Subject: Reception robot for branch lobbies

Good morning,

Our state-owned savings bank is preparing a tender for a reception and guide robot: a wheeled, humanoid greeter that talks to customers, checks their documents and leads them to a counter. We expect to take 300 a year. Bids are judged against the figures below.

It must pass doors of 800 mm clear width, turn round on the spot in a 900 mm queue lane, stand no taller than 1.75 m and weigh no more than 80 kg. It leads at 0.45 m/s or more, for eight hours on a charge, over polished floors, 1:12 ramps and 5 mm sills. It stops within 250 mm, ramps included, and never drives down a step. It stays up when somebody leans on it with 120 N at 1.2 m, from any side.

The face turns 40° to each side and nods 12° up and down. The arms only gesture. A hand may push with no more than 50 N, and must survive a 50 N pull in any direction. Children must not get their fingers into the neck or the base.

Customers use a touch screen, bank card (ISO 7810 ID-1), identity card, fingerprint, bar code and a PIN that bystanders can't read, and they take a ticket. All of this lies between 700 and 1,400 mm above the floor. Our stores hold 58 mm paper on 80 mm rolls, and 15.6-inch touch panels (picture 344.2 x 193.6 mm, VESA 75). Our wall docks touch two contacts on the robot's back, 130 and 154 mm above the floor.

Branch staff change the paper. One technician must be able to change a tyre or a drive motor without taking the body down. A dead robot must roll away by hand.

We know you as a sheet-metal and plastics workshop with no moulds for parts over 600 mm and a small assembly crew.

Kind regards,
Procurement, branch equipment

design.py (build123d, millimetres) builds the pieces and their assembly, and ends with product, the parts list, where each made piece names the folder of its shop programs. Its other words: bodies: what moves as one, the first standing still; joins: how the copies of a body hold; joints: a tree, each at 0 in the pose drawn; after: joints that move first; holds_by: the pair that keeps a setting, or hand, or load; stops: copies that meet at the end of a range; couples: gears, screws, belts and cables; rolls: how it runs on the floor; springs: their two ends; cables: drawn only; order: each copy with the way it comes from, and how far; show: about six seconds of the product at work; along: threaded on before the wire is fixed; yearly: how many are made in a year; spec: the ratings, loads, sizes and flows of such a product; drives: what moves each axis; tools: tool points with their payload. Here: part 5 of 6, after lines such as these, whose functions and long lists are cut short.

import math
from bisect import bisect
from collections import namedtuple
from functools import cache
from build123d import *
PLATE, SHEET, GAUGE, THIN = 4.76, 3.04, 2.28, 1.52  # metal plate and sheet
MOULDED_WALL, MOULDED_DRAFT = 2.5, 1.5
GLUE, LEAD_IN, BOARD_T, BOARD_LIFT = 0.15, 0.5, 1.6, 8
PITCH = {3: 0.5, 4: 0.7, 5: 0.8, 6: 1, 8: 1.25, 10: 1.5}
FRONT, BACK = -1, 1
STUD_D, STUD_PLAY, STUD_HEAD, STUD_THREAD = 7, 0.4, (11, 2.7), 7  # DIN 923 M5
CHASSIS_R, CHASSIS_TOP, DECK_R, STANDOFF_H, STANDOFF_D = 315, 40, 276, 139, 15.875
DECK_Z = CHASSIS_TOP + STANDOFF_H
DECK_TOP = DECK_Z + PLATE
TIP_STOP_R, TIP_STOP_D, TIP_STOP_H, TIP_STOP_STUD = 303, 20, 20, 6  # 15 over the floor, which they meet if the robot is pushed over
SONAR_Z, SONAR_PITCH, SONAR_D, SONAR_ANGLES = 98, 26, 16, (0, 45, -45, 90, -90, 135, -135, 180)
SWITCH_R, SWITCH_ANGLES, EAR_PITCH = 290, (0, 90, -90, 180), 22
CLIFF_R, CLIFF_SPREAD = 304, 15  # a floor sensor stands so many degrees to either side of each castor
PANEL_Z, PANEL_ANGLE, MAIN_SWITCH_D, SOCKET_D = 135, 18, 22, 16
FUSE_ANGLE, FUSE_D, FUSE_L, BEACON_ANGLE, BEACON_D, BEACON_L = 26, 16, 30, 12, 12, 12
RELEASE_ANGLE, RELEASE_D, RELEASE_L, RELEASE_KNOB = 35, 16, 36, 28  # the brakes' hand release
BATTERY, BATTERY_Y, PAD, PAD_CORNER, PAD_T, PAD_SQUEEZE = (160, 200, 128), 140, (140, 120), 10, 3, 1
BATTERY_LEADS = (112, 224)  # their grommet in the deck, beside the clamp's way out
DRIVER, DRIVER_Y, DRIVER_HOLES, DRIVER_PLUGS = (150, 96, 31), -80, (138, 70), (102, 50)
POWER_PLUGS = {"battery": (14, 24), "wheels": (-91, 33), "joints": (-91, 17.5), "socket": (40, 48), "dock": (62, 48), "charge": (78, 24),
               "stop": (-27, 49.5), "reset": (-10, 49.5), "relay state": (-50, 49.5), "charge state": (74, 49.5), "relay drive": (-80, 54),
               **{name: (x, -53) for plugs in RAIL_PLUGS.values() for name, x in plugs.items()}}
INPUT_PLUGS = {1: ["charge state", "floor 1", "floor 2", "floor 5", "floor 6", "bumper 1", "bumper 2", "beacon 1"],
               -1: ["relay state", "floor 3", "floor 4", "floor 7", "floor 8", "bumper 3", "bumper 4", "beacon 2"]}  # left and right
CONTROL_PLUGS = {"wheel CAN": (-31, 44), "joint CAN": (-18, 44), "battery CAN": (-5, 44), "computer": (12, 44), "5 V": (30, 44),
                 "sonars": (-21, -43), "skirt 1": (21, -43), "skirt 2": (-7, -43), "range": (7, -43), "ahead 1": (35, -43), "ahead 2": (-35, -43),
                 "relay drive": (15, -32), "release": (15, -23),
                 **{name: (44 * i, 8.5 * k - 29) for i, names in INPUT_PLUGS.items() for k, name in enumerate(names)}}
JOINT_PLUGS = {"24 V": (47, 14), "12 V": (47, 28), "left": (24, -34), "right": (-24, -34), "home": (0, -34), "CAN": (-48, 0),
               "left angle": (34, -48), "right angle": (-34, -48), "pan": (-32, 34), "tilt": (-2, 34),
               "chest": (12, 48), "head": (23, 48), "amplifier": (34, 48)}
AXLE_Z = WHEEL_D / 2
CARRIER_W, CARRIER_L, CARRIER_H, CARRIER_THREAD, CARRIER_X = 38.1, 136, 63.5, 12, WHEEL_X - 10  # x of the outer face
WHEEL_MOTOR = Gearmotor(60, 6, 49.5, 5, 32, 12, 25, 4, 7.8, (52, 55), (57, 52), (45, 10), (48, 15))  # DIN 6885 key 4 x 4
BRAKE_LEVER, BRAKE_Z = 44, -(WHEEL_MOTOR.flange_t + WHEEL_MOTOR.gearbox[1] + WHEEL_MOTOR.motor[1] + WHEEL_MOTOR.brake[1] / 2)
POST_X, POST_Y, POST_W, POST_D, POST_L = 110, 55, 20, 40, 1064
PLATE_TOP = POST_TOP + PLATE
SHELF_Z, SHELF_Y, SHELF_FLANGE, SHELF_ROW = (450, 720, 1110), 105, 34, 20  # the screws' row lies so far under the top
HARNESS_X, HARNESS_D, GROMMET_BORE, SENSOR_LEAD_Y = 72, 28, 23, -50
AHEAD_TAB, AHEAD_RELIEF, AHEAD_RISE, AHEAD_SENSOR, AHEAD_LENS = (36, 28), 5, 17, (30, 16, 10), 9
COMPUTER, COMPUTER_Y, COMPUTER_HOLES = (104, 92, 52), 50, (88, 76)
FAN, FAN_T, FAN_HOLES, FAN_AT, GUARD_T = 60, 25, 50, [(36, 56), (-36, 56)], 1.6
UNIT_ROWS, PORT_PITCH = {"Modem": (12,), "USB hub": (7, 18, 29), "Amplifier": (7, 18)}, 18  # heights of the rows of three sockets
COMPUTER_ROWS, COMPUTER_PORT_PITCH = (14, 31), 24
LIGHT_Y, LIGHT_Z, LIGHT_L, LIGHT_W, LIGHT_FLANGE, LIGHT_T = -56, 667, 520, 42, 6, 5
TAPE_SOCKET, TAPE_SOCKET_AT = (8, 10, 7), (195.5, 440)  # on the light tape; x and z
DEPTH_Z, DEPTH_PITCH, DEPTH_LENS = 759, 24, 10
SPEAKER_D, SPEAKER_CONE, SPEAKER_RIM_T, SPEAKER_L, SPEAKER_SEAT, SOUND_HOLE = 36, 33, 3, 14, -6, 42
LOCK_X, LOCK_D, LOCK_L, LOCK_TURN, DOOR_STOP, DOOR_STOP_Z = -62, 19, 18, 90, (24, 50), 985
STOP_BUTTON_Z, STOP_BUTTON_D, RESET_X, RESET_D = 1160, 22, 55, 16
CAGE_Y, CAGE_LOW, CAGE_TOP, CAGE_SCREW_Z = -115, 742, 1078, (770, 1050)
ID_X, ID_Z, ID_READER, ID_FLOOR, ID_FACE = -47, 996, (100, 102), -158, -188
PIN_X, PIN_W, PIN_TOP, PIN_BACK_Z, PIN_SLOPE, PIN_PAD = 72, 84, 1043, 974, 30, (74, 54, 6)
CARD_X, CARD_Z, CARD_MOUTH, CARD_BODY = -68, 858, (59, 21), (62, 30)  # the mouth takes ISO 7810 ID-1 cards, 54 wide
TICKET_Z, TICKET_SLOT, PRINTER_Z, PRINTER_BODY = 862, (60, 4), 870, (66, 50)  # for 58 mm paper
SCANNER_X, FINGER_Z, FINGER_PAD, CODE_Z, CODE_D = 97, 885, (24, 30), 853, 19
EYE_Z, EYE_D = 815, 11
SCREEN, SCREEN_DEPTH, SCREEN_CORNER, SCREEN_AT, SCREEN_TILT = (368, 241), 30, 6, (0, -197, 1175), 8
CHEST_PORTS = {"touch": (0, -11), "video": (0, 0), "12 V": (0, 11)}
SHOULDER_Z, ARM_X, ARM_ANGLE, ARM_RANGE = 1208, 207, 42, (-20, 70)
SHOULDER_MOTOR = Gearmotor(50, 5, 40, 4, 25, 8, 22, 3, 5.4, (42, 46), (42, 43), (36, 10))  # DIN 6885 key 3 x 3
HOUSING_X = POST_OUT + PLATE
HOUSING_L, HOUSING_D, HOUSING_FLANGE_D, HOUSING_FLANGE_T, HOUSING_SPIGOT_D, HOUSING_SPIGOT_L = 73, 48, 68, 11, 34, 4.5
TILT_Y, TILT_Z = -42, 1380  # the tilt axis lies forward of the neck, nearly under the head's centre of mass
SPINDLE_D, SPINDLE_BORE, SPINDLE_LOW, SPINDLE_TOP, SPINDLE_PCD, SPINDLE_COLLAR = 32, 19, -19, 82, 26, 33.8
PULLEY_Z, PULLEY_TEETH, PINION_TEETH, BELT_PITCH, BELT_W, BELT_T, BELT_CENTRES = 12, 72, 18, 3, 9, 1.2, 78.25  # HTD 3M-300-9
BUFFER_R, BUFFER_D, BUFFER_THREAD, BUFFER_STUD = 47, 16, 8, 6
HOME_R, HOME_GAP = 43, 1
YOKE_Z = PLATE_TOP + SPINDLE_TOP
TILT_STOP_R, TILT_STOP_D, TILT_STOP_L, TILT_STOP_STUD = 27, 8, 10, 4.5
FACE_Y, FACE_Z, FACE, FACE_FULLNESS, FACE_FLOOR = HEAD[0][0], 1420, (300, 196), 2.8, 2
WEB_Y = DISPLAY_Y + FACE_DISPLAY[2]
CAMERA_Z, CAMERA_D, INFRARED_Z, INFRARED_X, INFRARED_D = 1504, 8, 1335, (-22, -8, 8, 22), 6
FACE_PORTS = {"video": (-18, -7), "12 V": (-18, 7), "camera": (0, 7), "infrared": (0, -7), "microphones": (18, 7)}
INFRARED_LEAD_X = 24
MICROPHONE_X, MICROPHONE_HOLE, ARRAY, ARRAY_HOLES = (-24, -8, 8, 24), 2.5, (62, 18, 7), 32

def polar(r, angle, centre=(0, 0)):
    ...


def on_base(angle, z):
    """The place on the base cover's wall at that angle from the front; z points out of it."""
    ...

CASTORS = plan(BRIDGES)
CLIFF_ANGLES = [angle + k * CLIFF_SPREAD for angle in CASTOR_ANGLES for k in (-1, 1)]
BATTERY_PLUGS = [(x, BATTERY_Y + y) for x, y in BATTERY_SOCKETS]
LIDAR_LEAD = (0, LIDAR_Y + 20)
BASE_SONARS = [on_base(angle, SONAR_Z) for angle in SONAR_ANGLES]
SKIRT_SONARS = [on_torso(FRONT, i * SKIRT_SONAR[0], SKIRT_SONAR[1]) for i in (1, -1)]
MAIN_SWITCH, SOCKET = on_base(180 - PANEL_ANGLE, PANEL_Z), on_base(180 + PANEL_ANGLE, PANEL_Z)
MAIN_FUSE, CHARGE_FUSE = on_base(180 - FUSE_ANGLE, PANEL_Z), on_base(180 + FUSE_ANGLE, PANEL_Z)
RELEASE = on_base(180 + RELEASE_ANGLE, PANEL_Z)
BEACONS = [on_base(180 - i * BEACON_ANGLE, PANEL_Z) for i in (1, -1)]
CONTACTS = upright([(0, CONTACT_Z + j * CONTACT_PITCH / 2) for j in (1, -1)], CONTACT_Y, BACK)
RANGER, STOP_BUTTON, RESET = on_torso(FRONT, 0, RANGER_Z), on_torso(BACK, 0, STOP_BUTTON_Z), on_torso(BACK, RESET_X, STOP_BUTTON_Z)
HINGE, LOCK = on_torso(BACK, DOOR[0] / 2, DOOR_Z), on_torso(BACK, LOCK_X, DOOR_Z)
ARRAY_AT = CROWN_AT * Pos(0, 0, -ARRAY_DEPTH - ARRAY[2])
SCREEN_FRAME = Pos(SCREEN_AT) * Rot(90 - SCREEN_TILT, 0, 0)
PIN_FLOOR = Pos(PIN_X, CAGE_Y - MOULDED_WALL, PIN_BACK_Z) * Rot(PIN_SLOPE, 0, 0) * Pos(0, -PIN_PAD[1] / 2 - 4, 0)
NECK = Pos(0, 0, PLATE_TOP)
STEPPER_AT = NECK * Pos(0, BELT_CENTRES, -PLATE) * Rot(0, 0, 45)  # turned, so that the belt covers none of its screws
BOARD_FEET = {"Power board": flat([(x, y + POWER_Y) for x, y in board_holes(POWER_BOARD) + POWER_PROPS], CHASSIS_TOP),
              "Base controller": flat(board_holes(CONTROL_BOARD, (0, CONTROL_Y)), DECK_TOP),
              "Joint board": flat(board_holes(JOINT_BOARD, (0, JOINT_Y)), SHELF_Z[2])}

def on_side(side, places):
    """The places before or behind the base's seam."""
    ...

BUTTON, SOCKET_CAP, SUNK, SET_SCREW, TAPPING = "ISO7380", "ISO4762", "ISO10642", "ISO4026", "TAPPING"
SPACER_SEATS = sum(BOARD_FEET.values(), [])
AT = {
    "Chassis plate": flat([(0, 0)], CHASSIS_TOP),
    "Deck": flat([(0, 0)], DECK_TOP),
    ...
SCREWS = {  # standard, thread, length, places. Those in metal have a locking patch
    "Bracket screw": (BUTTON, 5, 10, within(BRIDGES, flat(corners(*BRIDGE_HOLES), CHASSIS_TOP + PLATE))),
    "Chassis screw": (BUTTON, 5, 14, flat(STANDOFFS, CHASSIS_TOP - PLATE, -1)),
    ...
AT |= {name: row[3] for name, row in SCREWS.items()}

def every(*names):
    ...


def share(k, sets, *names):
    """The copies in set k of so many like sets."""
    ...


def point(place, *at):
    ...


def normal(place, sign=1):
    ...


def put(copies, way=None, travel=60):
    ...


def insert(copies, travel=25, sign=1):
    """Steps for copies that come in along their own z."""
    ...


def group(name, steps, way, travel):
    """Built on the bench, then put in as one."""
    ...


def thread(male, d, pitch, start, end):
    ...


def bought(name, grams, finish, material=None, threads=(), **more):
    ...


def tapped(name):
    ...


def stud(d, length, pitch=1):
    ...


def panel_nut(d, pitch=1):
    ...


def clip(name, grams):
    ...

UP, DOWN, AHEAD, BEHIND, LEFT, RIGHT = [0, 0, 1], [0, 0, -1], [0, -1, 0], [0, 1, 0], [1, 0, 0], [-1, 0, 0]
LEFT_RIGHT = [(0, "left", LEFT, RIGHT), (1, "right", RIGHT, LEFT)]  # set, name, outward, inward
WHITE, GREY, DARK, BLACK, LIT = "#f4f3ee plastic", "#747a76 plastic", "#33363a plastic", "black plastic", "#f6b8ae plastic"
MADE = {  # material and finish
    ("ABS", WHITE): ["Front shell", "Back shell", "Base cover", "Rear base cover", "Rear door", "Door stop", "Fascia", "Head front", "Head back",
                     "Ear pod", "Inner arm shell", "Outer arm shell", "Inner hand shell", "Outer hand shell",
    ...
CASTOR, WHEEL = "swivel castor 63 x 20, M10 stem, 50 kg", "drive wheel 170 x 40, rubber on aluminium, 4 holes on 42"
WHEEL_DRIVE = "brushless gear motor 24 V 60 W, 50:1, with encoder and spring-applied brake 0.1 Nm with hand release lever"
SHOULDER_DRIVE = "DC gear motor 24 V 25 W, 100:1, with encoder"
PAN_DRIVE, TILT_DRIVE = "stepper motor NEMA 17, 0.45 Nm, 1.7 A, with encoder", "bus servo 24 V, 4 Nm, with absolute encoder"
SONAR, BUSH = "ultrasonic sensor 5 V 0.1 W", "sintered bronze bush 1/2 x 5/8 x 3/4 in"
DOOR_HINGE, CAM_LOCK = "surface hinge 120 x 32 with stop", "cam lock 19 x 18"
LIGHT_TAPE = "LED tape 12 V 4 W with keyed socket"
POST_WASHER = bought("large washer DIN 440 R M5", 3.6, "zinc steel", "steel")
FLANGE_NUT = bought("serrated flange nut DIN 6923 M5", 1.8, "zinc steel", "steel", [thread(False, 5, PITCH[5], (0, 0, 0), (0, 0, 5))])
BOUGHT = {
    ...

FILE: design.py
    "Axle clip": clip("circlip DIN 471 20 x 1.2", 1.3),
    "Wheel motor": bought(WHEEL_DRIVE, 1650, "black paint", "steel"),
    "Wheel motor shaft": bought(WHEEL_DRIVE, 43, "steel", "steel"),
    "Wheel rim": bought(WHEEL, 430, "aluminium", "aluminium"),
    "Tyre": bought(WHEEL, 420, "black rubber", "rubber"),
    "Battery": bought("lithium-ion battery 25.9 V 40 Ah with protection board, thermistor and CAN gauge", 7200, "#2a4f9a plastic"),
    "Wheel driver": bought("dual brushless motor driver 24 V 2 x 10 A, with brake outputs, CAN", 480, "black paint", "aluminium"),
    "Board spacer": bought("hexagon spacer M3 x 8, male and female", 1.5, "brass", "brass C360", tapped("Board spacer") + stud(3, 4, PITCH[3])),
    "Bumper switch": bought("plunger microswitch 24 V 1 A", 9, BLACK),
    "Floor sensor": bought("infrared floor-edge sensor 5 V 0.1 W", 6, BLACK),
    "Rubber mount": bought("rubber mount 20 x 35, M5 both ends", 22, "black rubber", "rubber", tapped("Rubber mount")),
    "Look-ahead sensor": bought("time-of-flight sensor, 8 x 8 zones, 60 degrees, RS-485, 5 V 0.3 W", 8, BLACK, threads=tapped("Look-ahead sensor")),
    "Tip stop": bought("rubber buffer 20 x 20 with M6 stud", 12, "black rubber", "rubber", stud(6, TIP_STOP_STUD, PITCH[6])),
    "Cover stud": bought("shoulder screw DIN 923 M5 x 3", 3.8, "zinc steel", "steel", stud(5, STUD_THREAD, PITCH[5])),
    "Brake release": bought("turn-to-lock pull knob 16 mm with two Bowden cables and signal contact", 110, "#e0b020 plastic",
                            threads=stud(RELEASE_D, 12)),
    "Brake release nut": panel_nut(RELEASE_D),
    "Shelf washer": POST_WASHER,
    "Screen bracket washer": POST_WASHER,
    "Cage washer": POST_WASHER,
    "Shoulder washer": POST_WASHER,
    "Deck grommet": bought("grommet 28 x 23 x 5", 3, "black rubber", "rubber"),
    "Shelf grommet": bought("grommet 28 x 23 x 3", 2.5, "black rubber", "rubber"),
    "Yoke bush": bought("cable bush 19 x 17 x 5", 0.4, BLACK, "PA6"),
    "Laser scanner": bought("laser scanner 360 degrees, 25 m, 5 V 2.5 W", 220, BLACK, threads=tapped("Laser scanner")),
    "Base sonar": bought(SONAR, 12, DARK),
    "Skirt sonar": bought(SONAR, 12, DARK),
    "Range sensor": bought("time-of-flight range sensor 5 V 0.2 W", 15, BLACK),
    "Main switch": bought("latching push switch 22 mm, 36 V 30 A", 35, "stainless steel", threads=stud(MAIN_SWITCH_D, 14)),
    "Main switch nut": panel_nut(MAIN_SWITCH_D),
    "Charge socket": bought("keyed charge socket GX16, 2 poles, 7 A", 14, "nickel", threads=stud(SOCKET_D, 12)),
    "Charge socket nut": panel_nut(SOCKET_D),
    "Stop button": bought("emergency stop button 22 mm, latching, two contacts normally closed, 24 V 3 A", 50, "#c0281e plastic",
                          threads=stud(STOP_BUTTON_D, 14)),
    "Stop button nut": panel_nut(STOP_BUTTON_D),
    "Reset button": bought("momentary push button 16 mm, 36 V 2 A", 14, "stainless steel", threads=stud(RESET_D, 12)),
    "Reset button nut": panel_nut(RESET_D),
    "Main fuse": bought("panel fuse holder with mini blade fuse 32 V 30 A", 18, BLACK, threads=stud(FUSE_D, 12)),
    "Charge fuse": bought("panel fuse holder with mini blade fuse 32 V 10 A", 18, BLACK, threads=stud(FUSE_D, 12)),
    "Fuse nut": panel_nut(FUSE_D),
    "Dock receiver": bought("infrared sensor for the dock's beacon 5 V 0.02 W", 3, BLACK),
    "Shelf nut": {"bought": "CLINCH M5"},
    "Screen bracket nut": {"bought": "CLINCH M5"},
    "Cage flange nut": FLANGE_NUT,
    "Shoulder flange nut": FLANGE_NUT,
    "Contact insert": {"bought": "INSERT M3x5"},
    "Boss insert": {"bought": "INSERT M4x8"},
    "Arm insert": {"bought": "INSERT M4x8"},
    "Clinch nut": {"bought": "CLINCH M4"},
    "Cage nut": {"bought": "CLINCH M4"},
    "Slot nut": bought("T-slot nut M5 for slot 6, with spring ball", 3, "zinc steel", "steel", tapped("Slot nut")),
    "Computer": bought("fanless computer 12 V 15 W", 750, "dark grey paint", "aluminium", tapped("Computer")),
    "Fan": bought("fan 60 x 25, 12 V 1.5 W", 60, BLACK),
    "Fan guard": bought("wire finger guard 60 mm", 8, "chrome", "steel"),
    "Modem": bought("5G modem 12 V 5 W", 140, "dark grey paint", threads=tapped("Modem")),
    "USB hub": bought("USB hub, 7 ports, 5 V 1 W", 90, "dark grey paint", threads=tapped("USB hub")),
    "Amplifier": bought("audio amplifier 12 V, 2 x 5 W", 90, "dark grey paint", threads=tapped("Amplifier")),
    "Speaker": bought("loudspeaker 36 mm with closed back, 4 ohm 5 W", 30, BLACK),
    "Card reader": bought("bank card reader 12 V 2 W", 320, BLACK, threads=tapped("Card reader")),
    "Printer": bought("thermal ticket printer 58 mm, 12 V 2 W mean", 620, DARK, threads=tapped("Printer")),
    "Paper roll": bought("thermal paper roll 58 x 80", 230, "white paper", "paper", prop=True),
    "Code scanner": bought("bar code scanner 5 V 1.5 W", 50, BLACK, threads=tapped("Code scanner")),
    "Fingerprint reader": bought("fingerprint reader 5 V 0.5 W", 60, "#d5d8d2 plastic", threads=tapped("Fingerprint reader")),
    "Presence camera": bought("USB camera 5 V 1 W", 30, BLACK, threads=tapped("Presence camera")),
    "Depth camera": bought("depth camera 5 V 2.5 W", 150, BLACK, threads=tapped("Depth camera")),
    "Identity reader": bought("contactless identity card reader 5 V 1.5 W", 210, "#23261f plastic", threads=tapped("Identity reader")),
    "PIN pad": bought("encrypting PIN pad 5 V 0.5 W", 140, "#a8a88c paint", "stainless steel 304", tapped("PIN pad")),
    "Left light tape": bought(LIGHT_TAPE, 12, WHITE),
    "Right light tape": bought(LIGHT_TAPE, 12, WHITE),
    "Hinge leaf": bought(DOOR_HINGE, 16, "aluminium", "aluminium"),
    "Door leaf": bought(DOOR_HINGE, 13, "aluminium", "aluminium"),
    "Hinge nut": {"bought": "ISO10511 M3"},
    "Lock barrel": bought(CAM_LOCK, 25, "chrome", "zinc", stud(LOCK_D, LOCK_L - 1)),
    "Lock plug": bought(CAM_LOCK, 18, "chrome", "zinc", tapped("Lock plug")),
    "Lock nut": panel_nut(LOCK_D),
    "Lock cam": bought("offset cam 32 for cam lock", 14, "zinc steel", "steel"),
    "Cam washer": bought("washer DIN 9021 M4", 0.8, "zinc steel", "steel"),
    "Chest display": bought("open-frame touch display 15.6 in, HDMI and USB, 12 V 10 W, VESA 75", 1900, "#1f5486 plastic",
                            threads=tapped("Chest display")),
    "Shoulder outer ring": {"bought": "BEARING 6002"},
    "Shoulder inner ring": {"bought": "BEARING 6002"},
    "Shoulder bore clip": clip("circlip DIN 472 32 x 1.2", 2.2),
    "Shoulder shaft clip": clip("circlip DIN 471 15 x 1", 0.7),
    "Shoulder motor": bought(SHOULDER_DRIVE, 680, "steel", "steel"),
    "Shoulder motor shaft": bought(SHOULDER_DRIVE, 19, "steel", "steel"),
    "Disc spring": bought("disc spring DIN 2093 A 28", 5.4, "blackened steel", "spring steel"),
    "Clutch nut": {"bought": "ISO4035 M14x1.5"},
    "Angle sensor": bought("absolute Hall angle sensor, off axis, 3.3 V 0.05 W", 2, BLACK),
    "Arc magnet": bought("bonded arc magnet R 20.5 for the angle sensor", 2.4, DARK),
    "Pan outer ring": bought("ball bearing 6806-2RS, 30 x 42 x 7", 18, "steel", "steel"),
    "Pan inner ring": bought("ball bearing 6806-2RS, 30 x 42 x 7", 8, "steel", "steel"),
    "Spindle clip": clip("circlip DIN 471 30 x 1.5", 3),
    "Pan pulley": bought("timing pulley HTD 3M, 72 teeth, bore 32", 110, "aluminium", "aluminium"),
    "Pan pinion": bought("timing pulley HTD 3M, 18 teeth, bore 5", 10, "aluminium", "aluminium", tapped("Pan pinion")),
    "Pan belt": bought("timing belt HTD 3M-300-9", 7, "black rubber", "rubber"),
    "Stop finger": {"bought": "ISO2338 8x40"},
    "Pan buffer": bought("rubber-sleeved stop 16 x 34 with M8 stud", 38, "black rubber", "steel", stud(BUFFER_THREAD, BUFFER_STUD, PITCH[8])),
    "Home sensor": bought("inductive sensor M8, 24 V 0.1 W", 12, "nickel", threads=[thread(True, 8, 1, (0, 0, 20), (0, 0, -14))]),
    "Home sensor nut": {"bought": "ISO4035 M8x1"},
    "Pan motor": bought(PAN_DRIVE, 370, "black paint", "steel", tapped("Pan motor")),
    "Pan rotor": bought(PAN_DRIVE, 6.5, "steel", "steel"),
    "Tilt outer ring": bought("flanged ball bearing F6802-2RS, 15 x 24 x 5", 5.5, "steel", "steel"),
    "Tilt inner ring": bought("flanged ball bearing F6802-2RS, 15 x 24 x 5", 2.5, "steel", "steel"),
    "Tilt servo": bought(TILT_DRIVE, 110, BLACK, threads=tapped("Tilt servo")),
    "Servo shaft": bought(TILT_DRIVE, 6, "steel", "steel"),
    "Tilt stop pin": bought("stop pin 8 x 10 with M5 stud", 4.5, "steel", "steel", stud(5, TILT_STOP_STUD, PITCH[5])),
    "Face display": bought("display module 10.1 in with USB-C input and hub, 12 V 4 W, VESA 75", 480, "#3d4d4c plastic",
                           threads=tapped("Face display")),
    "Face camera": bought("USB camera module 5 V 1 W", 8, "#1c2230 plastic", threads=tapped("Face camera")),
    "Infrared camera": bought("binocular infrared camera 5 V 1.5 W", 16, "#4a4660 plastic", threads=tapped("Infrared camera")),
    "Microphone array": bought("array of four microphones 5 V 0.5 W", 22, BLACK, threads=tapped("Microphone array")),
}


def wheel_unit(k, side, out, inward):
    def own(*names):
        return share(k, 2, *names)
    bearings = list(zip(own("Wheel outer ring"), own("Wheel inner ring")))
    return group(f"{side} wheel unit", [
        put(own("Wheel carrier")), put(own("Upper bush"), UP, 25), put(own("Lower bush"), DOWN, 25),
        put(list(bearings[0]), out, 40), put(own("Wheel spacer", "Wheel inner spacer"), out, 30), put(list(bearings[1]), out, 25),
        put(own("Wheel bore clip"), out, 10), put(own("Wheel axle"), out, 45), put(own("Axle clip"), inward, 15),
        put(own("Wheel motor", "Wheel motor shaft"), inward, 35), *insert(own("Wheel motor screw")),
        put(own("Wheel rim", "Tyre"), out, 20), *insert(own("Wheel screw"), 55)], UP, 200)


def arm_unit(k, side, out, inward):
    def own(*names):
        return share(k, 2, *names)
    bearings, discs = list(zip(own("Shoulder outer ring"), own("Shoulder inner ring"))), own("Friction disc")
    return group(f"{side} arm unit", [
        put(own("Shoulder housing")), put(list(bearings[0]), out, 85), put(own("Shoulder spacer", "Shoulder inner spacer"), out, 75),
        put(list(bearings[1]), out, 30),
        put(own("Shoulder bore clip"), out, 20), put(own("Shoulder shaft"), out, 95), put(own("Shoulder shaft clip"), inward, 25),
        put(own("Shoulder plate"), inward, 15), put(own("Shoulder motor", "Shoulder motor shaft"), inward, 30),
        *insert(own("Shoulder motor screw"), 30),
        put(own("Angle sensor"), out, 45), *insert(own("Angle sensor screw"), 45), put(own("Inner arm shell"), out, 60), put(discs[:1], out, 40),
        *group(f"{side} spine", [put(own("Arm spine")), put(own("Arc magnet"), inward, 10)], out, 40),
        *(put([copy], out, 35) for copy in discs[1:] + own("Pressure plate", "Disc spring", "Clutch nut")),
        put(own("Inner hand shell"), inward, 30),
        *(step for j, shell in enumerate(own("Outer arm shell", "Outer hand shell"))
          for step in group(shell.lower(), [put([shell]), *insert(share(2 * k + j, 4, "Arm insert"), 15)], out, 40)),
        *insert(own("Arm screw"), 45)], out, 140
    ) + insert(own("Shoulder plate screw"), 37) + insert(own("Shoulder washer"), 12) + insert(own("Shoulder flange nut"), 10)


def board(name):
    spacers, heads = ([copy for copy, seat in zip(every(kind), SPACER_SEATS) if seat in BOARD_FEET[name]] for kind in ("Board spacer", "Board screw"))
    return [*insert(spacers), put(name, UP, 20), *insert(heads)]


def base_sonars(side):
    return [copy for copy, place in zip(every("Base sonar"), BASE_SONARS) if on_side(side, [place])]


def shelf_unit(k, name, fittings):
    steps = [put(name), *insert(share(k, 3, "Clinch nut", "Shelf nut"), 10), put(share(k, 3, "Shelf grommet"), UP, 15), *fittings]
    return group(name.lower(), steps, BEHIND, 220) + insert(share(k, 3, "Shelf washer"), 10) + insert(share(k, 3, "Shelf screw"), 32)


FRONT_BOSSES, BACK_BOSSES = ([f"{level} {side} boss" for level in ("Lower", "Middle", "Upper")] for side in ("front", "back"))
SPEAKER_GRILLES = ["Left speaker grille", "Right speaker grille"]
SLOT_PATH = [[0, -80, 0], [0, 0, 100], [0, -260, 0]]  # over the laser scanner
BATTERY_PATH = [[0, 0, 160], [0, 300, 0]]  # in from behind and down through the deck, as when it is changed
ORDER = [
    put("Chassis plate"), put("Castor bracket", UP), *insert("Bracket screw"),
    *(put(share(k, 4, "Castor stem", "Castor fork", "Castor wheel"), DOWN, 80) for k in range(4)), put("Castor nut", UP, 25),
    put(every("Standoff", "Guide rod"), UP), *insert("Chassis screw"), *insert("Rod washer"), *insert("Rod foot screw"), put("Drop stop", UP, 150),
    *(step for unit in LEFT_RIGHT for step in wheel_unit(*unit)), put("Wheel spring", UP, 80), put("Spring guide", UP, 70),
    put("Wheel driver", UP, 160), *insert("Driver screw"), *board("Power board"),
    put(every("Bumper switch", "Floor sensor", "Rubber mount"), UP), *insert("Switch screw"), *insert("Floor sensor screw"), *insert("Mount screw"),
    *insert("Tip stop"),
    *group("frame", [
        put("Deck"), put("Deck grommet", UP, 20), *board("Base controller"), put("Laser scanner", UP), *insert("Scanner screw"),
        *insert("Cover stud"), put("Post", UP), *insert("Post foot screw", 30), put("Slot nut", UP, POST_L),
        *shelf_unit(0, "Lower shelf", [put("Computer", UP), *insert("Computer screw")]),
        *shelf_unit(1, "Middle shelf", [put(every("Fan", "Modem", "USB hub"), UP), put("Fan guard", UP, 20), *insert("Fan screw", 40),
                                        *insert("Modem screw")]),
        *shelf_unit(2, "Upper shelf", [put("Amplifier", UP), *insert("Amplifier screw"), *board("Joint board")])], UP, 60),
    *insert("Deck screw"), *insert("Rod screw"),
    *({"put": every(name), "path": [[0, 0, 30], [0, side * 440, 0]]} for name, side in (("Bumper", FRONT), ("Rear bumper", BACK))),
    *insert("Bumper screw"), {"put": every("Slot wall"), "path": SLOT_PATH},
    {"group": "slot roof", "steps": [put("Slot roof"), *insert("Look-ahead sensor", 15, -1), *insert("Look-ahead screw", 10)]},
    {"put": ["@slot roof"], "path": SLOT_PATH}, *insert("Roof screw", 15),
    *group("banking units", [
        put("Module cage"), *insert("Cage nut", 10), put(every("Card reader", "Printer"), BEHIND, 120), *insert("Reader screw"),
        put(every("Code scanner", "Fingerprint reader", "Presence camera", "Depth camera"), AHEAD, 30), *insert("Sensor screw"),
        *group("fascia", [put("Fascia"), put("Identity reader", AHEAD), *insert("Identity reader screw"),
                          put("PIN pad", point(Rot(PIN_SLOPE, 0, 0), 0, -1, 0), 100), *insert("PIN pad screw", 12)], AHEAD, 100),
        *insert("Fascia screw")], AHEAD, 160),
    *insert("Cage screw", 37), *insert("Cage washer", 15), *insert("Cage flange nut", 12),
    {"put": every("Paper roll"), "path": [[0, 0, 45], [0, 220, 0]]},
    *group("screen bracket", [put("Screen bracket"), *insert("Screen bracket nut", 10)], AHEAD, 60),
    *insert("Screen bracket washer", 10), *insert("Screen bracket screw", 32),
    *(step for unit in LEFT_RIGHT for step in arm_unit(*unit)),
    *group("pan drive", [
        put("Top plate"), put("Pan housing", UP),
        *group("spindle", [put("Pan spindle"), put(["Pan outer ring-2", "Pan inner ring-2"], DOWN, 30), put("Pan spacer", DOWN, 25),
                           put(["Pan outer ring-1", "Pan inner ring-1"], DOWN, 20), put("Spindle clip", DOWN, 15)], UP, 40),
        put("Pan retainer", UP, 85), *insert("Pan housing screw"), put("Home sensor", DOWN, 35), *insert("Home sensor nut", 30),
        put("Pan pulley", UP, 80), *insert("Stop finger"),
        put(every("Pan motor", "Pan rotor"), DOWN, 30), *insert("Pan motor screw"), put("Pan pinion", UP, 25), *insert("Pinion screw", 15),
        {"put": every("Pan belt"), "in_place": "wound"},  # the endless belt is laid over both pulleys with the motor slid in
        put("Pan buffer", UP, 20)], UP, 80),
    *insert("Post head screw", 30),
    *group("yoke", [put("Yoke"), put("Yoke bush", UP, 10), put("Neck collar", DOWN, 20), *insert("Collar screw"),
                    put(["Tilt outer ring-1", "Tilt inner ring-1"], LEFT, 15), put(["Tilt outer ring-2", "Tilt inner ring-2"], RIGHT, 15)], UP, 60),
    *insert("Yoke screw"), {"put": every("Tilt servo", "Servo shaft"), "path": [[-15, 0, 0], [0, 0, 80]]}, *insert("Servo screw"),
    *group("face", [
        put("Head plate"), put("Head cheek", BEHIND, 20), *insert("Cheek screw", 200),
        put(every("Face display", "Face camera", "Infrared camera"), AHEAD, 30), *insert("Face display screw"), *insert("Camera screw"),
        *group("microphones", [put("Microphone bracket"), *insert("Microphone array"), *insert("Microphone screw", 10), *insert("Microphone gasket")],
               BEHIND, 30),
        *insert("Microphone bracket screw")], AHEAD, 220),
    *insert(every("Tilt hub", "Tilt pin", "Tilt stop pin"), 45), *insert("Hub screw", 12),
    put("Head front", AHEAD, 220), *insert("Head front screw"), put("Face window", AHEAD, 20), *insert("Microphone cover"),
    *insert("Ear pod", 30), put("Head back", BEHIND, 130), *insert("Head back screw", 90),
    *group("front", [
        put("Front shell"), *(step for k, name in enumerate(FRONT_BOSSES)
                              for step in group(name.lower() + "es", [put(name), *insert(share(k, 3, "Boss insert"), 15)], BEHIND, 200)),
        *insert("Skirt sonar", 25, -1), *insert("Range sensor", 35), put("Seam strip", BEHIND, 30),
        put("Left light strip", RIGHT, 60), put("Left light tape", RIGHT, 60), put("Right light strip", LEFT, 60), put("Right light tape", LEFT, 60)],
        AHEAD, 330),
    *insert("Front shell screw", 15),
    *group("chest screen", [put("Screen housing"), *insert("Chest display", 40), *insert("Screen plate", 20, -1), *insert("Screen screw"),
                            *insert("Screen bezel", 15)], AHEAD, 160),
    *insert("Screen plate screw", 15),
    *({"put": every(name), "path": BATTERY_PATH} for name in ("Battery", "Battery pad", "Battery clamp")), *insert("Clamp screw", 160),
    *group("back", [
        put("Back shell"), put(every(*BACK_BOSSES, "Door stop"), AHEAD, 200), *insert("Stop button", 45), *insert("Stop button nut", 40),
        *insert("Reset button", 30), *insert("Reset button nut", 30),
        *group("door", [put("Rear door"), put(every("Lock barrel", "Lock plug"), normal(LOCK), 30), *insert("Lock nut", 25)], BEHIND, 60),
        put(every("Hinge leaf", "Door leaf"), normal(HINGE), 20), *insert("Hinge screw", 15), *insert("Hinge nut", 200), *insert("Lock cam", 200, -1),
        *insert("Cam washer", 200), *insert("Cam screw", 200)], BEHIND, 330),
    *insert("Back shell screw", 80), *insert("Seam screw", 10),
    *(step for k, side, *_ in LEFT_RIGHT for step in group(
        f"{side} speaker", [put(SPEAKER_GRILLES[k]), *insert(share(k, 2, "Speaker"), 15, -1)], normal(AT["Speaker"][k]), 30)),
    # The base's covers go on last, and come off first for service
    *group("base cover", [put("Base cover"), *insert(base_sonars(FRONT), 20, -1), *insert("Cover lap", 10, -1)], AHEAD, 440),
    *group("rear base cover", [
        put("Rear base cover"), *insert(base_sonars(BACK), 20, -1), *insert("Main switch", 40), *insert("Main switch nut", 30),
        *insert("Charge socket", 30), *insert("Charge socket nut", 25), *insert(every("Main fuse", "Charge fuse"), 40), *insert("Fuse nut", 35),
        *insert("Brake release", 45), *insert("Brake release nut", 40), *insert("Dock receiver", 20),
        *group("dock contacts", [put("Contact block"), *insert("Contact insert", 15), *insert("Charge contact"), *insert("Contact screw")], BEHIND,
               30)], BEHIND, 240),
    *insert("Cover screw"),
]
CARRIER_PARTS = ["Wheel carrier", "Upper bush", "Lower bush", "Wheel outer ring", "Wheel spacer", "Wheel bore clip", "Wheel motor",
                 "Wheel motor screw"]
WHEEL_PARTS = ["Wheel axle", "Wheel inner ring", "Wheel inner spacer", "Axle clip", "Wheel motor shaft", "Wheel rim", "Tyre", "Wheel screw"]
# Shaft and arm are one body here, though the clutch between them slips under a push of over 10 N m
ARM_PARTS = ["Shoulder shaft", "Shoulder inner ring", "Shoulder shaft clip", "Shoulder motor shaft", "Friction disc", "Arm spine", "Disc spring",
             "Pressure plate", "Clutch nut", "Arc magnet", "Shoulder inner spacer",
             "Inner arm shell", "Outer arm shell", "Inner hand shell", "Outer hand shell", "Arm insert", "Arm screw"]
ARM_SWING = [angle - ARM_ANGLE for angle in ARM_RANGE]


def cable(d, *points):
    """Points are (x, y, z) on the body, or (x, y, z, name of a moving body); at each one the cable heads between its neighbours."""
    line = [Vector(*p[:3]) for p in points]
    ways = [(b - a).normalized() for a, b in zip(line, line[1:])]
    headings = [(a + b).normalized() for a, b in zip([ways[0], *ways], [*ways, ways[-1]])]
    return {"d": d, "finish": "black rubber", "through": [[p[3] if len(p) > 3 else "body", list(at), list(way)]
        for p, at, way in zip(points, line, headings)]}


def plug(name, plugs, key, rise=25):
    """Out of a board's connector, and up."""
    return [point(AT[name][0], *plugs[key], BOARD_T + z) for z in (0, rise)]


def power(key):
    return plug("Power board", POWER_PLUGS, key, 40)


def control(key):
    return plug("Base controller", CONTROL_PLUGS, key)


def joint(key):
    return plug("Joint board", JOINT_PLUGS, key, 20)


def driver(i, j):
    return [(i * DRIVER_PLUGS[0] / 2, DRIVER_Y + j * DRIVER_PLUGS[1] / 2, CHASSIS_TOP + DRIVER[2] + z) for z in (-6, 15)]


def lane_at(lane, centre):
    """Ten lanes lie round a grommet's rim, and five in its middle."""
    return polar(8, 36 * lane, centre) if lane < 10 else polar(3.2, 72 * lane, centre)


def riser(i, lane, first, last):
    """Up one lane of the grommets on side i, through the levels first to last; the deck is level 0."""
    return [(*lane_at(lane, (i * HARNESS_X, 0)), z + dz) for z in (DECK_TOP, *SHELF_Z)[first:last + 1] for dz in (-14, 10)]


def feed(key, lane, last):
    """From the power board up the left side."""
    start = power(key)
    return [*start, (start[0][0] / 2 + 35, -120, 140), (70, -25, 150), *riser(1, lane, 0, last)]


def computer(i, j, port=0, row=1):
    """Into a socket on side i of the front or rear computer."""
    y, z = j * COMPUTER_Y + COMPUTER_PORT_PITCH * port, SHELF_Z[0] + COMPUTER_ROWS[row]
    return [(i * 80, y / 2, z + 16), (i * 74, y, z + 2), (i * 62, y, z), (i * (COMPUTER[0] / 2 - 6), y, z)]


def unit(name, port, row=0):
    """Down into a socket in the back of a boxed unit."""
    return [point(AT[name][0], PORT_PITCH * port, y, UNIT_ROWS[name][row] + z) for y, z in ((48, 40), (42, 8), (26, 0), (14, 0))]


def to_controller(lane, key):
    return [*riser(-1, lane, 0, 0), (-60, 0, 232), *control(key)[::-1]]


def to_input(key, side=FRONT):
    """From the front or the back of the base, inside the wheel, through the sensors' grommet and down into the controller."""
    i = 1 if key in INPUT_PLUGS[1] else -1
    x, y = lane_at(INPUT_PLUGS[i].index(key), (i * HARNESS_X, SENSOR_LEAD_Y))
    under = [(i * 100, -115, 148), (x, y - 16, 152)] if side == FRONT else [(i * 122, 115, 148), (i * 112, 10, 148), (x, y + 16, 152)]
    end = control(key)[::-1]
    return [*under, *((x, y, DECK_TOP + z) for z in (-14, 0, 16)), (i * 60, (y + end[0][1]) / 2, 234), *end]


def on_ring(angle, r, z):
    return (*polar(r, angle - 90), z)


def sonar_header(angle, i):
    """Out of one header of a base sonar, and on round the base."""
    return [point(on_base(angle, SONAR_Z), i * SONAR_PITCH / 2, 0, -20), on_ring(angle + 5 * i, 281, SONAR_Z + 4)]


def behind(place, depth, further, aside=0):
    """Out of the back of a part in a panel."""
    return [point(place, aside, 0, -depth), point(place, aside, 0, -depth - further)]


def battery(k, pole=0):
    x, y = BATTERY_PLUGS[k]
    return [(x + 4 * pole, y, CHASSIS_TOP + BATTERY[2] + z) for z in (-6, 20)]


def battery_lead(pole):
    """From the pack's plug over to its grommet, and down through the deck."""
    x, y = BATTERY_LEADS[0], BATTERY_LEADS[1] + 4 * pole
    return [*battery(0, pole), ((x + BATTERY_PLUGS[0][0]) / 2, y - 3, DECK_TOP + 36), (x, y, DECK_TOP + 6), (x, y, DECK_Z - 16)]


def face_socket(key):
    x, z = FACE_PORTS[key]
    return [(x, WEB_Y + y, FACE_Z + z, "head") for y in (16, -6)]


def chest_socket(key):
    return [point(SCREEN_FRAME, *CHEST_PORTS[key], z) for z in (-70, -45, MOULDED_WALL + 6 - SCREEN_DEPTH)]


LEVER_X, LEVER_Z = CARRIER_X - CARRIER_W + BRAKE_Z, AXLE_Z + BRAKE_LEVER - 3
ENCODER_X = LEVER_X - (WHEEL_MOTOR.brake[1] + WHEEL_MOTOR.encoder[1]) / 2
SONAR_RING = sorted(SONAR_ANGLES)
SPINDLE_ENDS = PLATE_TOP + SPINDLE_LOW - 4, YOKE_Z + PLATE + 3
LEAD_WAY_Z = SHOULDER_Z - HOUSING_D / 2 + 1.2

# Rails
#   Battery, 25.9 V: from the pack through the 30 A fuse and the main switch, both on the back of the base. Charge socket and dock contacts feed
#   it through an ideal diode each (0.15 W at 7 A), so that neither is ever live, and the 10 A fuse. The base controller reads both inlets and the
#   pack's gauge, and holds the wheels while a charger is on.
#   The pack's two leads go down through a grommet of their own; all leads under the deck pass outside the battery clamp's feet and screws.
#   Drive rail, 25.9 V, 19 A peak: the battery rail behind two relays in series. Each coil is fed through a fuse and its own contact of the stop
#   button, and returns through a MOSFET that an output of the base controller holds on. A bumper, a floor edge, 200 ms without word from the
#   wheel driver, a welded contact or the controller's own watchdog drops both relays, and the brakes close. The reset button pulls the relays in,
#   and the drive rail holds them; the controller lets it only on a fresh press, so a stuck button restarts nothing.
#   Branch fuses, all on the power board: wheel driver 20 A (2.5 mm2), joint board 7.5 A (0.75 mm2), each converter's input 2 or 4 A, and a
#   resettable fuse of 0.5 to 3 A before each 12 V and 5 V plug (0.25 mm2 up to 1.1 A, 0.5 mm2 above).
#   The battery's minus is bonded to the chassis through one plated mounting hole of the power board and its brass spacer.
#   12 V, 2 x 5 A, and 5 V, 5 A: step-down converters on the power board; they stay on when the stop button is pressed.
# Plugs of the base controller and the joint board: on either board, one series and pin count has one pin-out
#   Drive rail XT30; 12 V JST VH; CAN JST ZE; state lines, relay drive, brake release, USB and angle sensors JST PH; the rest JST XH.
#   RS-485, CAN and USB each have a TVS array at their plugs.
# Loads, each on a plug of its own
#   Wheel motors (7 A peak each), brakes (0.25 A), Hall sensors and encoders: wheel driver, on the drive rail and CAN; one 7 mm cable each.
#   The brakes close without power and hold 5 N m a wheel; a ramp of 1:12 asks for 2.4. The knob on the back of the base opens both by Bowden
#   cable, with no power at all, so that a stopped or flat robot can be rolled away; its contact tells the base controller to keep the relays open.
#   Shoulder motors (1.5 A) and encoders: two H-bridges on the joint board, on the drive rail; one 5 mm cable each. Angle sensors: its inputs.
#   Pan stepper (1.7 A) and encoder: stepper driver on the joint board, 5 mm cable. Home sensor: an input of that board.
#   Tilt servo (1 A, on the drive rail): servo bus of the joint board, 3 mm cable through the spindle.
#   Sonars, range sensor, floor sensors, bumper switches, dock receivers: 5 V and inputs of the base controller; the base's sonars are chained.
#   Look-ahead sensors: 5 V and serial bus of the base controller. They watch the floor 180 to 510 before the bumper for edges and feet, and take
#   no echo for an edge; the robot stops in 110.
#   Laser scanner, depth camera, base controller: navigation computer (front). Hub, modem, chest display, amplifier, head: service computer (rear).
#   A serial link joins the two computers. The chest display has three leads: video, USB for its touch panel, and 12 V.
#   Computers and printer: first 12 V rail, 4.5 A peak. Fans, modem, card reader, light tapes: second 12 V rail, 4 A peak, which the joint board
#   passes on to the amplifier, the chest display and the head. Hub, and from it the banking units and the presence camera: 5 V.
#   Head: a 5 mm USB-C cable for video and data, whose plug of 12.4 x 6.5 goes through the spindle first, and a 3 mm supply; both lie in a loop
#   over the tilt axis. The display's hub feeds cameras and microphones.
CABLES = [
    cable(5, *battery_lead(-1), (114, 196, 140), (114, 60, 128), (108, -60, 132), (38, -122, 128), *power("battery")[::-1]),
    cable(5, *battery_lead(1), (132, 200, 148), (158, 160, 140), (138, 132, 124), (113, 160, 112), (110, 208, 118),
          *behind(MAIN_FUSE, FUSE_L, 12)[::-1]),  # with a loop, so that the rear cover draws back to its plugs
    cable(5, point(MAIN_FUSE, 0, -FUSE_D / 2, -24), on_ring(180 - (FUSE_ANGLE + PANEL_ANGLE) / 2, 272, 108),
          point(MAIN_SWITCH, 0, -MAIN_SWITCH_D / 2, -24)),
    cable(5, *behind(MAIN_SWITCH, 28, 6), (92, 238, 124), (112, 204, 120), (120, 60, 130), (114, -60, 138), (30, -130, 125),
          *power("battery")[::-1]),
    cable(4, *behind(SOCKET, 20, 8), (-94, 240, 138), (-110, 204, 142), (-112, 70, 140), (-104, -50, 140), (0, -106, 140), (36, -134, 115),
          *power("socket")[::-1]),
    *(cable(2.5, point(place), point(place, 0, 0, -18), (-25, 282, 156), (-85, 268, 162), (-110, 210, 158), (-110, -50, 154), (0, -112, 148),
            (56, -136, 118), *power("dock")[::-1]) for place in CONTACTS),
    cable(3, *power("charge"), (40, -124, 144), (-90, -70, 144), (-112, 60, 146), (-112, 190, 134), *behind(CHARGE_FUSE, FUSE_L, 15)[::-1]),
    cable(3, point(CHARGE_FUSE, 0, FUSE_D / 2, -24), on_ring(201, 282, 162), on_ring(180, 286, 168), on_ring(166, 286, 164),
          point(MAIN_SWITCH, 0, MAIN_SWITCH_D / 2, -24)),
    cable(3, *battery(1), (-52, 190, 214), (-20, 60, 236), *control("battery CAN")[::-1]),
    cable(6, *power("wheels"), (-20, -130, 124), *driver(1, -1)[::-1]),
    *(cable(4, *behind(RELEASE, RELEASE_L, 20, 3 * i), (-128 - 3 * i, 120, 150), (-122 - 3 * i, 0, 160), (i * 22 - 56, -76 - 6 * i, 136 + 2 * i),
            (i * LEVER_X, -36, LEVER_Z, f"{side} carrier"), (i * LEVER_X, -3, LEVER_Z, f"{side} carrier"))
      for i, side in ((1, "left"), (-1, "right"))),
    cable(2.5, *behind(RELEASE, RELEASE_L, 12), (-124, 110, 156), (-100, 24, 150), *to_controller(6, "release")),
    cable(3, *power("relay drive"), (-76, -100, 130), (-72, -24, 150), *to_controller(2, "relay drive")),
    *(cable(3, *behind(place, AHEAD_SENSOR[2] - 6, 20), (i * 60, -120, 290), (CONTROL_PLUGS[key][0], -66, 288), *control(key)[::-1])
      for place, i, key in zip(AT["Look-ahead sensor"], (1, -1), ("ahead 1", "ahead 2"))),
    *(cable(7, *driver(i, 1), (i * 48, -50, 122), (i * 32, -22, 152), (i * ENCODER_X, 0, 132, f"{side} carrier"),
            (i * ENCODER_X, 0, AXLE_Z + WHEEL_MOTOR.encoder[0] / 2, f"{side} carrier"))
      for i, side in ((1, "left"), (-1, "right"))),
    cable(3, *driver(-1, -1), (-66, -80, 135), (-70, -20, 150), *to_controller(0, "wheel CAN")),
    cable(3, *feed("controller", 0, 0), (62, 8, 232), *control("5 V")[::-1]),
    *(cable(2.5, *power(key), *to_input(key)) for key in ("relay state", "charge state")),
    *(cable(3, *sonar_header(a, 1), on_ring((a + b) / 2, 284, SONAR_Z + slack), *sonar_header(b, -1)[::-1])
      for a, b in zip(SONAR_RING, SONAR_RING[1:]) for slack in [70 if 90 < abs(a + b) / 2 < 135 else 8]),  # most across the covers' seams
    cable(3, sonar_header(-135, -1)[0], on_ring(-137, 255, 112), (-118, 110, 142), (-104, 24, 146), *to_controller(4, "sonars")),
    *(cable(2.5, on_ring(angle, CLIFF_R - 6, 54), on_ring(angle + 2 * away, 284, 57), on_ring(angle + 5 * away, 268, 74),
            on_ring(angle + 3 * away, 245, 112), *to_input(f"floor {k + 1}", FRONT if abs(angle) < 90 else BACK))
      for k, angle in enumerate(CLIFF_ANGLES) for away in [1 if k % 2 else -1]),
    cable(2.5, (0, 9 - SWITCH_R, 47), (0, -266, 56), (4, -254, 110), (40, -180, 145), *to_input("bumper 1")),
    *(cable(2.5, (i * SWITCH_R, -15, 46), (i * 283, -30, 48), (i * 268, -48, 54), (i * 256, -82, 70), (i * 222, -112, 118), *to_input(key))
      for i, key in ((1, "bumper 2"), (-1, "bumper 3"))),
    cable(2.5, (0, SWITCH_R - 9, 47), (-4, 263, 58), (-25, 274, 88), (-65, 276, 96), (-104, 228, 110), *to_input("bumper 4", BACK)),
    *(cable(2.5, *behind(place, BEACON_L, 6), (i * 68, 274, 126), (i * 86, 258, 114), (i * 106, 215, 116), *to_input(key, BACK))
      for place, i, key in zip(BEACONS, (1, -1), ("beacon 1", "beacon 2"))),
    cable(4, (*LIDAR_LEAD, DECK_TOP), (*LIDAR_LEAD, DECK_Z - 6), (-16, -180, 158), (-70, -30, 152), *riser(-1, 8, 0, 1), *computer(-1, FRONT)),
    *(cable(3, point(place, x, 0, -depth), point(place, x, 0, -depth - 20), (place.position.X / 7, -135, place.position.Z - 40),
            (place.position.X / 9, -112, 330), (CONTROL_PLUGS[key][0], -62, 285), *control(key)[::-1])
      for place, x, depth, key in ((SKIRT_SONARS[0], SONAR_PITCH / 2, 20, "skirt 1"), (SKIRT_SONARS[1], -SONAR_PITCH / 2, 20, "skirt 2"),
                                   (RANGER, 0, 26, "range"))),
    cable(4, *control("computer"), (-60, 10, 330), *riser(-1, 2, 1, 1), *computer(-1, FRONT, -1)),
    cable(3, *control("joint CAN"), (-68, 4, 330), *riser(-1, 5, 1, 3), (-66, -10, 1152), *joint("CAN")[::-1]),
    *(cable(4, *feed(key, lane, 1), *computer(1, j)) for key, lane, j in (("front computer", 8, FRONT), ("rear computer", 2, BACK))),
    *(cable(2.5, *feed(f"{side} tape", 10 + k, 0), (70, 0, 300), (i * 90, -5, 370), (i * 145, -25, 415),
            *((i * (TAPE_SOCKET_AT[0] - x), LIGHT_Y, TAPE_SOCKET_AT[1]) for x in (24, 2))) for k, side, (i, *_), _ in LEFT_RIGHT),
    cable(3, *feed("modem", 6, 2), *unit("Modem", 1)),
    cable(3, *feed("hub", 5, 2), (30, -8, 775), *unit("USB hub", 1)),
    *(cable(2.5, *feed(f"{side} fan", 3 + k, 2), (56, 2, 760), (x + 10, 6, 745), (x, 14, 733), (x, y - FAN / 2, 732))
      for (k, side, *_), (x, y) in zip(LEFT_RIGHT, FAN_AT)),
    cable(3, *feed("printer", 7, 2), (66, -30, 820), (52, -90, 868), (PRINTER_BODY[0] / 2, -98, 880)),

    cable(3, *feed("card reader", 12, 2), (20, -15, 800), (-55, -45, 835), (-58, -66, CARD_Z), (-58, -82, CARD_Z)),
    cable(4, *feed("joints", 9, 3), (68, -6, 1154), *joint("24 V")[::-1]),
    cable(4, *feed("upper body", 1, 3), (68, 5, 1154), *joint("12 V")[::-1]),
    cable(4, *feed("stop", 13, 3), (66, 30, 1158), (12, 80, STOP_BUTTON_Z), point(STOP_BUTTON, 0, 0, -36)),
    cable(3, *feed("reset", 14, 3), (70, 34, 1152), *behind(RESET, 24, 25)[::-1]),
    cable(4, *computer(-1, BACK, -1)[::-1], *riser(-1, 8, 2, 2), *unit("USB hub", -1)),
    cable(4, *computer(-1, BACK, 0, 0)[::-1], *riser(-1, 0, 2, 2), (-30, 0, 778), *unit("Modem", -1)),
    cable(3, (ID_X, ID_FLOOR, ID_Z), (ID_X, CAGE_Y + 10, ID_Z), (-58, -40, 940), (-60, -10, 830), *unit("USB hub", -1, 2)),
    cable(3, point(PIN_FLOOR), point(PIN_FLOOR, 0, 0, -12), (PIN_X, CAGE_Y, 938), (62, -40, 915), (48, -2, 830), (-16, -6, 795), *unit("USB hub", 0)),
    *(cable(3, (SCANNER_X, CAGE_Y, z), (SCANNER_X - 1, CAGE_Y + 15, z), (70, -50, z - 45), (6, -14, 810), *unit("USB hub", 1, row))
      for row, z in ((2, FINGER_Z), (1, CODE_Z))),
    cable(3, (0, CAGE_Y, EYE_Z), (0, CAGE_Y + 16, EYE_Z), (-30, -45, 806), *unit("USB hub", 0, 1)),
    cable(3, (0, CAGE_Y, DEPTH_Z), (0, CAGE_Y + 16, DEPTH_Z + 3), (-30, -50, 790), (-64, -2, 774), *riser(-1, 1, 2, 2)[::-1],
          *computer(-1, FRONT, 1)),
    cable(3, *computer(1, FRONT, 1)[:1:-1], *((x, y, SHELF_Z[0] + COMPUTER_ROWS[1]) for x, y in ((84, -20), (93, 0), (84, 20))),
          *computer(1, BACK, -1)[2:]),
    cable(3, (-78, -82, CARD_Z), (-78, -62, CARD_Z), (-66, -20, 825), *unit("USB hub", -1, 1)),
    cable(3, (-PRINTER_BODY[0] / 2, -98, 885), (-48, -90, 888), (-48, -30, 860), *unit("USB hub", 0, 2)),
    cable(5, *computer(-1, BACK)[::-1], *riser(-1, 7, 2, 3), (-62, -45, 1160), *chest_socket("video")),
    cable(3, *computer(-1, BACK, -1, 0)[::-1], *riser(-1, 9, 2, 3), (-54, -45, 1150), *chest_socket("touch")),
    cable(3, *joint("chest"), (12, 2, 1162), *chest_socket("12 V")),
    cable(3, *computer(-1, BACK, 1, 0)[::-1], *riser(-1, 3, 2, 3), (-60, 50, 1158), *unit("Amplifier", -1)),
    cable(3, *joint("amplifier"), (34, 60, 1160), *unit("Amplifier", 1)),
    *(cable(2.5, *unit("Amplifier", i, 1)[:0:-1], (i * 60, 106, 1140), (i * 104, 94, 1170), (i * 134, 66, 1215), (i * 146, 36, 1250),
            point(AT["Speaker"][k], i * (SPEAKER_D - 5) / 2, 0, 4 - SPEAKER_L)) for k, i in enumerate((1, -1))),
    *(cable(5, *joint(side), (i * 22, -30, 1160), (i * 21, -4, 1174), (i * 21, 0, SHOULDER_Z - SHOULDER_MOTOR.encoder[0] / 2))
      for i, side in ((1, "left"), (-1, "right"))),
    *(cable(2.5, *joint(f"{side} angle"), (i * 60, -40, 1160), (i * 100, -10, 1160), (i * 146, 0, 1164), (i * 174, 0, LEAD_WAY_Z - 0.8),
            (i * 180, 0, LEAD_WAY_Z), (i * (HOUSING_X + HOUSING_L), 0, LEAD_WAY_Z)) for i, side in ((1, "left"), (-1, "right"))),
    cable(5, *joint("pan"), (-24, 42, 1160), (-10, BELT_CENTRES - 6, 1172), point(STEPPER_AT, -8, 0, -58)),
    cable(3, *joint("home"), point(NECK, 0, -HOME_R, -14)),
    cable(3, *joint("tilt"), (5, 2, 1185), (5, 0, SPINDLE_ENDS[0]), (5, 0, SPINDLE_ENDS[1], "neck"), (8, -1, 1364, "neck"), (14, -14, 1379, "neck"),
          (16, TILT_Y + 15, TILT_Z, "neck")),
    *(cable(d, *start, (-3, y, 1195), (-3, y, SPINDLE_ENDS[0]), (-3, y, SPINDLE_ENDS[1], "neck"), (-8, y + 4, 1380, "neck"),
            (-16, -18, FACE_Z + FACE_PORTS[key][1] + 4, "head"), *face_socket(key))
      for d, y, key, start in ((5, -2, "video", [*computer(-1, BACK, 1)[::-1], *riser(-1, 11, 2, 3), (-56, 0, 1156), (-14, 0, 1170)]),
                               (3, 3, "12 V", [*joint("head"), (4, 8, 1172)]))),
    cable(2.5, (0, WEB_Y, CAMERA_Z, "head"), (0, -80, CAMERA_Z, "head"), (0, -62, 1485, "head"), (0, -68, 1442, "head"), *face_socket("camera")),
    cable(2.5, (INFRARED_LEAD_X, WEB_Y, INFRARED_Z - 3, "head"), (INFRARED_LEAD_X + 8, -95, INFRARED_Z - 3, "head"), (45, -96, 1345, "head"),
          (44, -94, 1368, "head"), (12, -70, 1400, "head"), *face_socket("infrared")),
    cable(2.5, *((*point(ARRAY_AT, 0, ARRAY[1] / 2 + y, ARRAY[2] / 2), "head") for y in (-6, 8)), (6, -44, 1520, "head"), (18, -64, 1444, "head"),
          *face_socket("microphones")),
]

product = {
    "name": "Reception and guide robot",
    "yearly": 300,
    "pieces": {
        **{name: {"folder": name.lower().replace(" ", "_"), "material": material, "finish": finish} for (material, finish), names in MADE.items()
           for name in names},
        **BOUGHT,
        **{name: {"bought": f"{kind} {'' if kind == TAPPING else 'M'}{d}x{length}"} for name, (kind, d, length, _) in SCREWS.items()},
    },
    "bodies": {
        "body": every("Chassis plate"),  # with the bumpers, which give 5 on their rubber mounts
        **{f"{side} {body}": share(k, 2, *names) for k, side, *_ in LEFT_RIGHT
           for body, names in (("carrier", CARRIER_PARTS), ("wheel", WHEEL_PARTS), ("arm", ARM_PARTS))},
        **{f"castor {part} {k + 1}": [f"Castor {part}-{k + 1}"] for k in range(len(CASTORS)) for part in ("fork", "wheel")},
        "neck": every("Pan spindle", "Pan inner ring", "Spindle clip", "Pan pulley", "Stop finger", "Neck collar", "Collar screw", "Yoke",
                      "Yoke bush", "Yoke screw",
                      "Tilt outer ring", "Tilt servo", "Servo screw", "Tilt stop pin"),
        "pan rotor": every("Pan rotor", "Pan pinion", "Pinion screw"),
        "head": every("Head plate", "Head cheek", "Cheek screw", "Tilt hub", "Tilt pin", "Hub screw", "Tilt inner ring", "Servo shaft",
                      "Face display", "Face display screw", "Face camera", "Infrared camera",
                      "Camera screw", "Microphone array", "Microphone screw", "Head front", "Head front screw", "Face window", "Microphone cover",
                      "Microphone bracket", "Microphone bracket screw", "Microphone gasket", "Ear pod", "Head back", "Head back screw"),
        "door": every("Rear door", "Door leaf", "Lock barrel", "Lock nut") + share(0, 2, "Hinge screw", "Hinge nut"),
        "lock": every("Lock plug", "Lock cam", "Cam washer", "Cam screw"),
    },
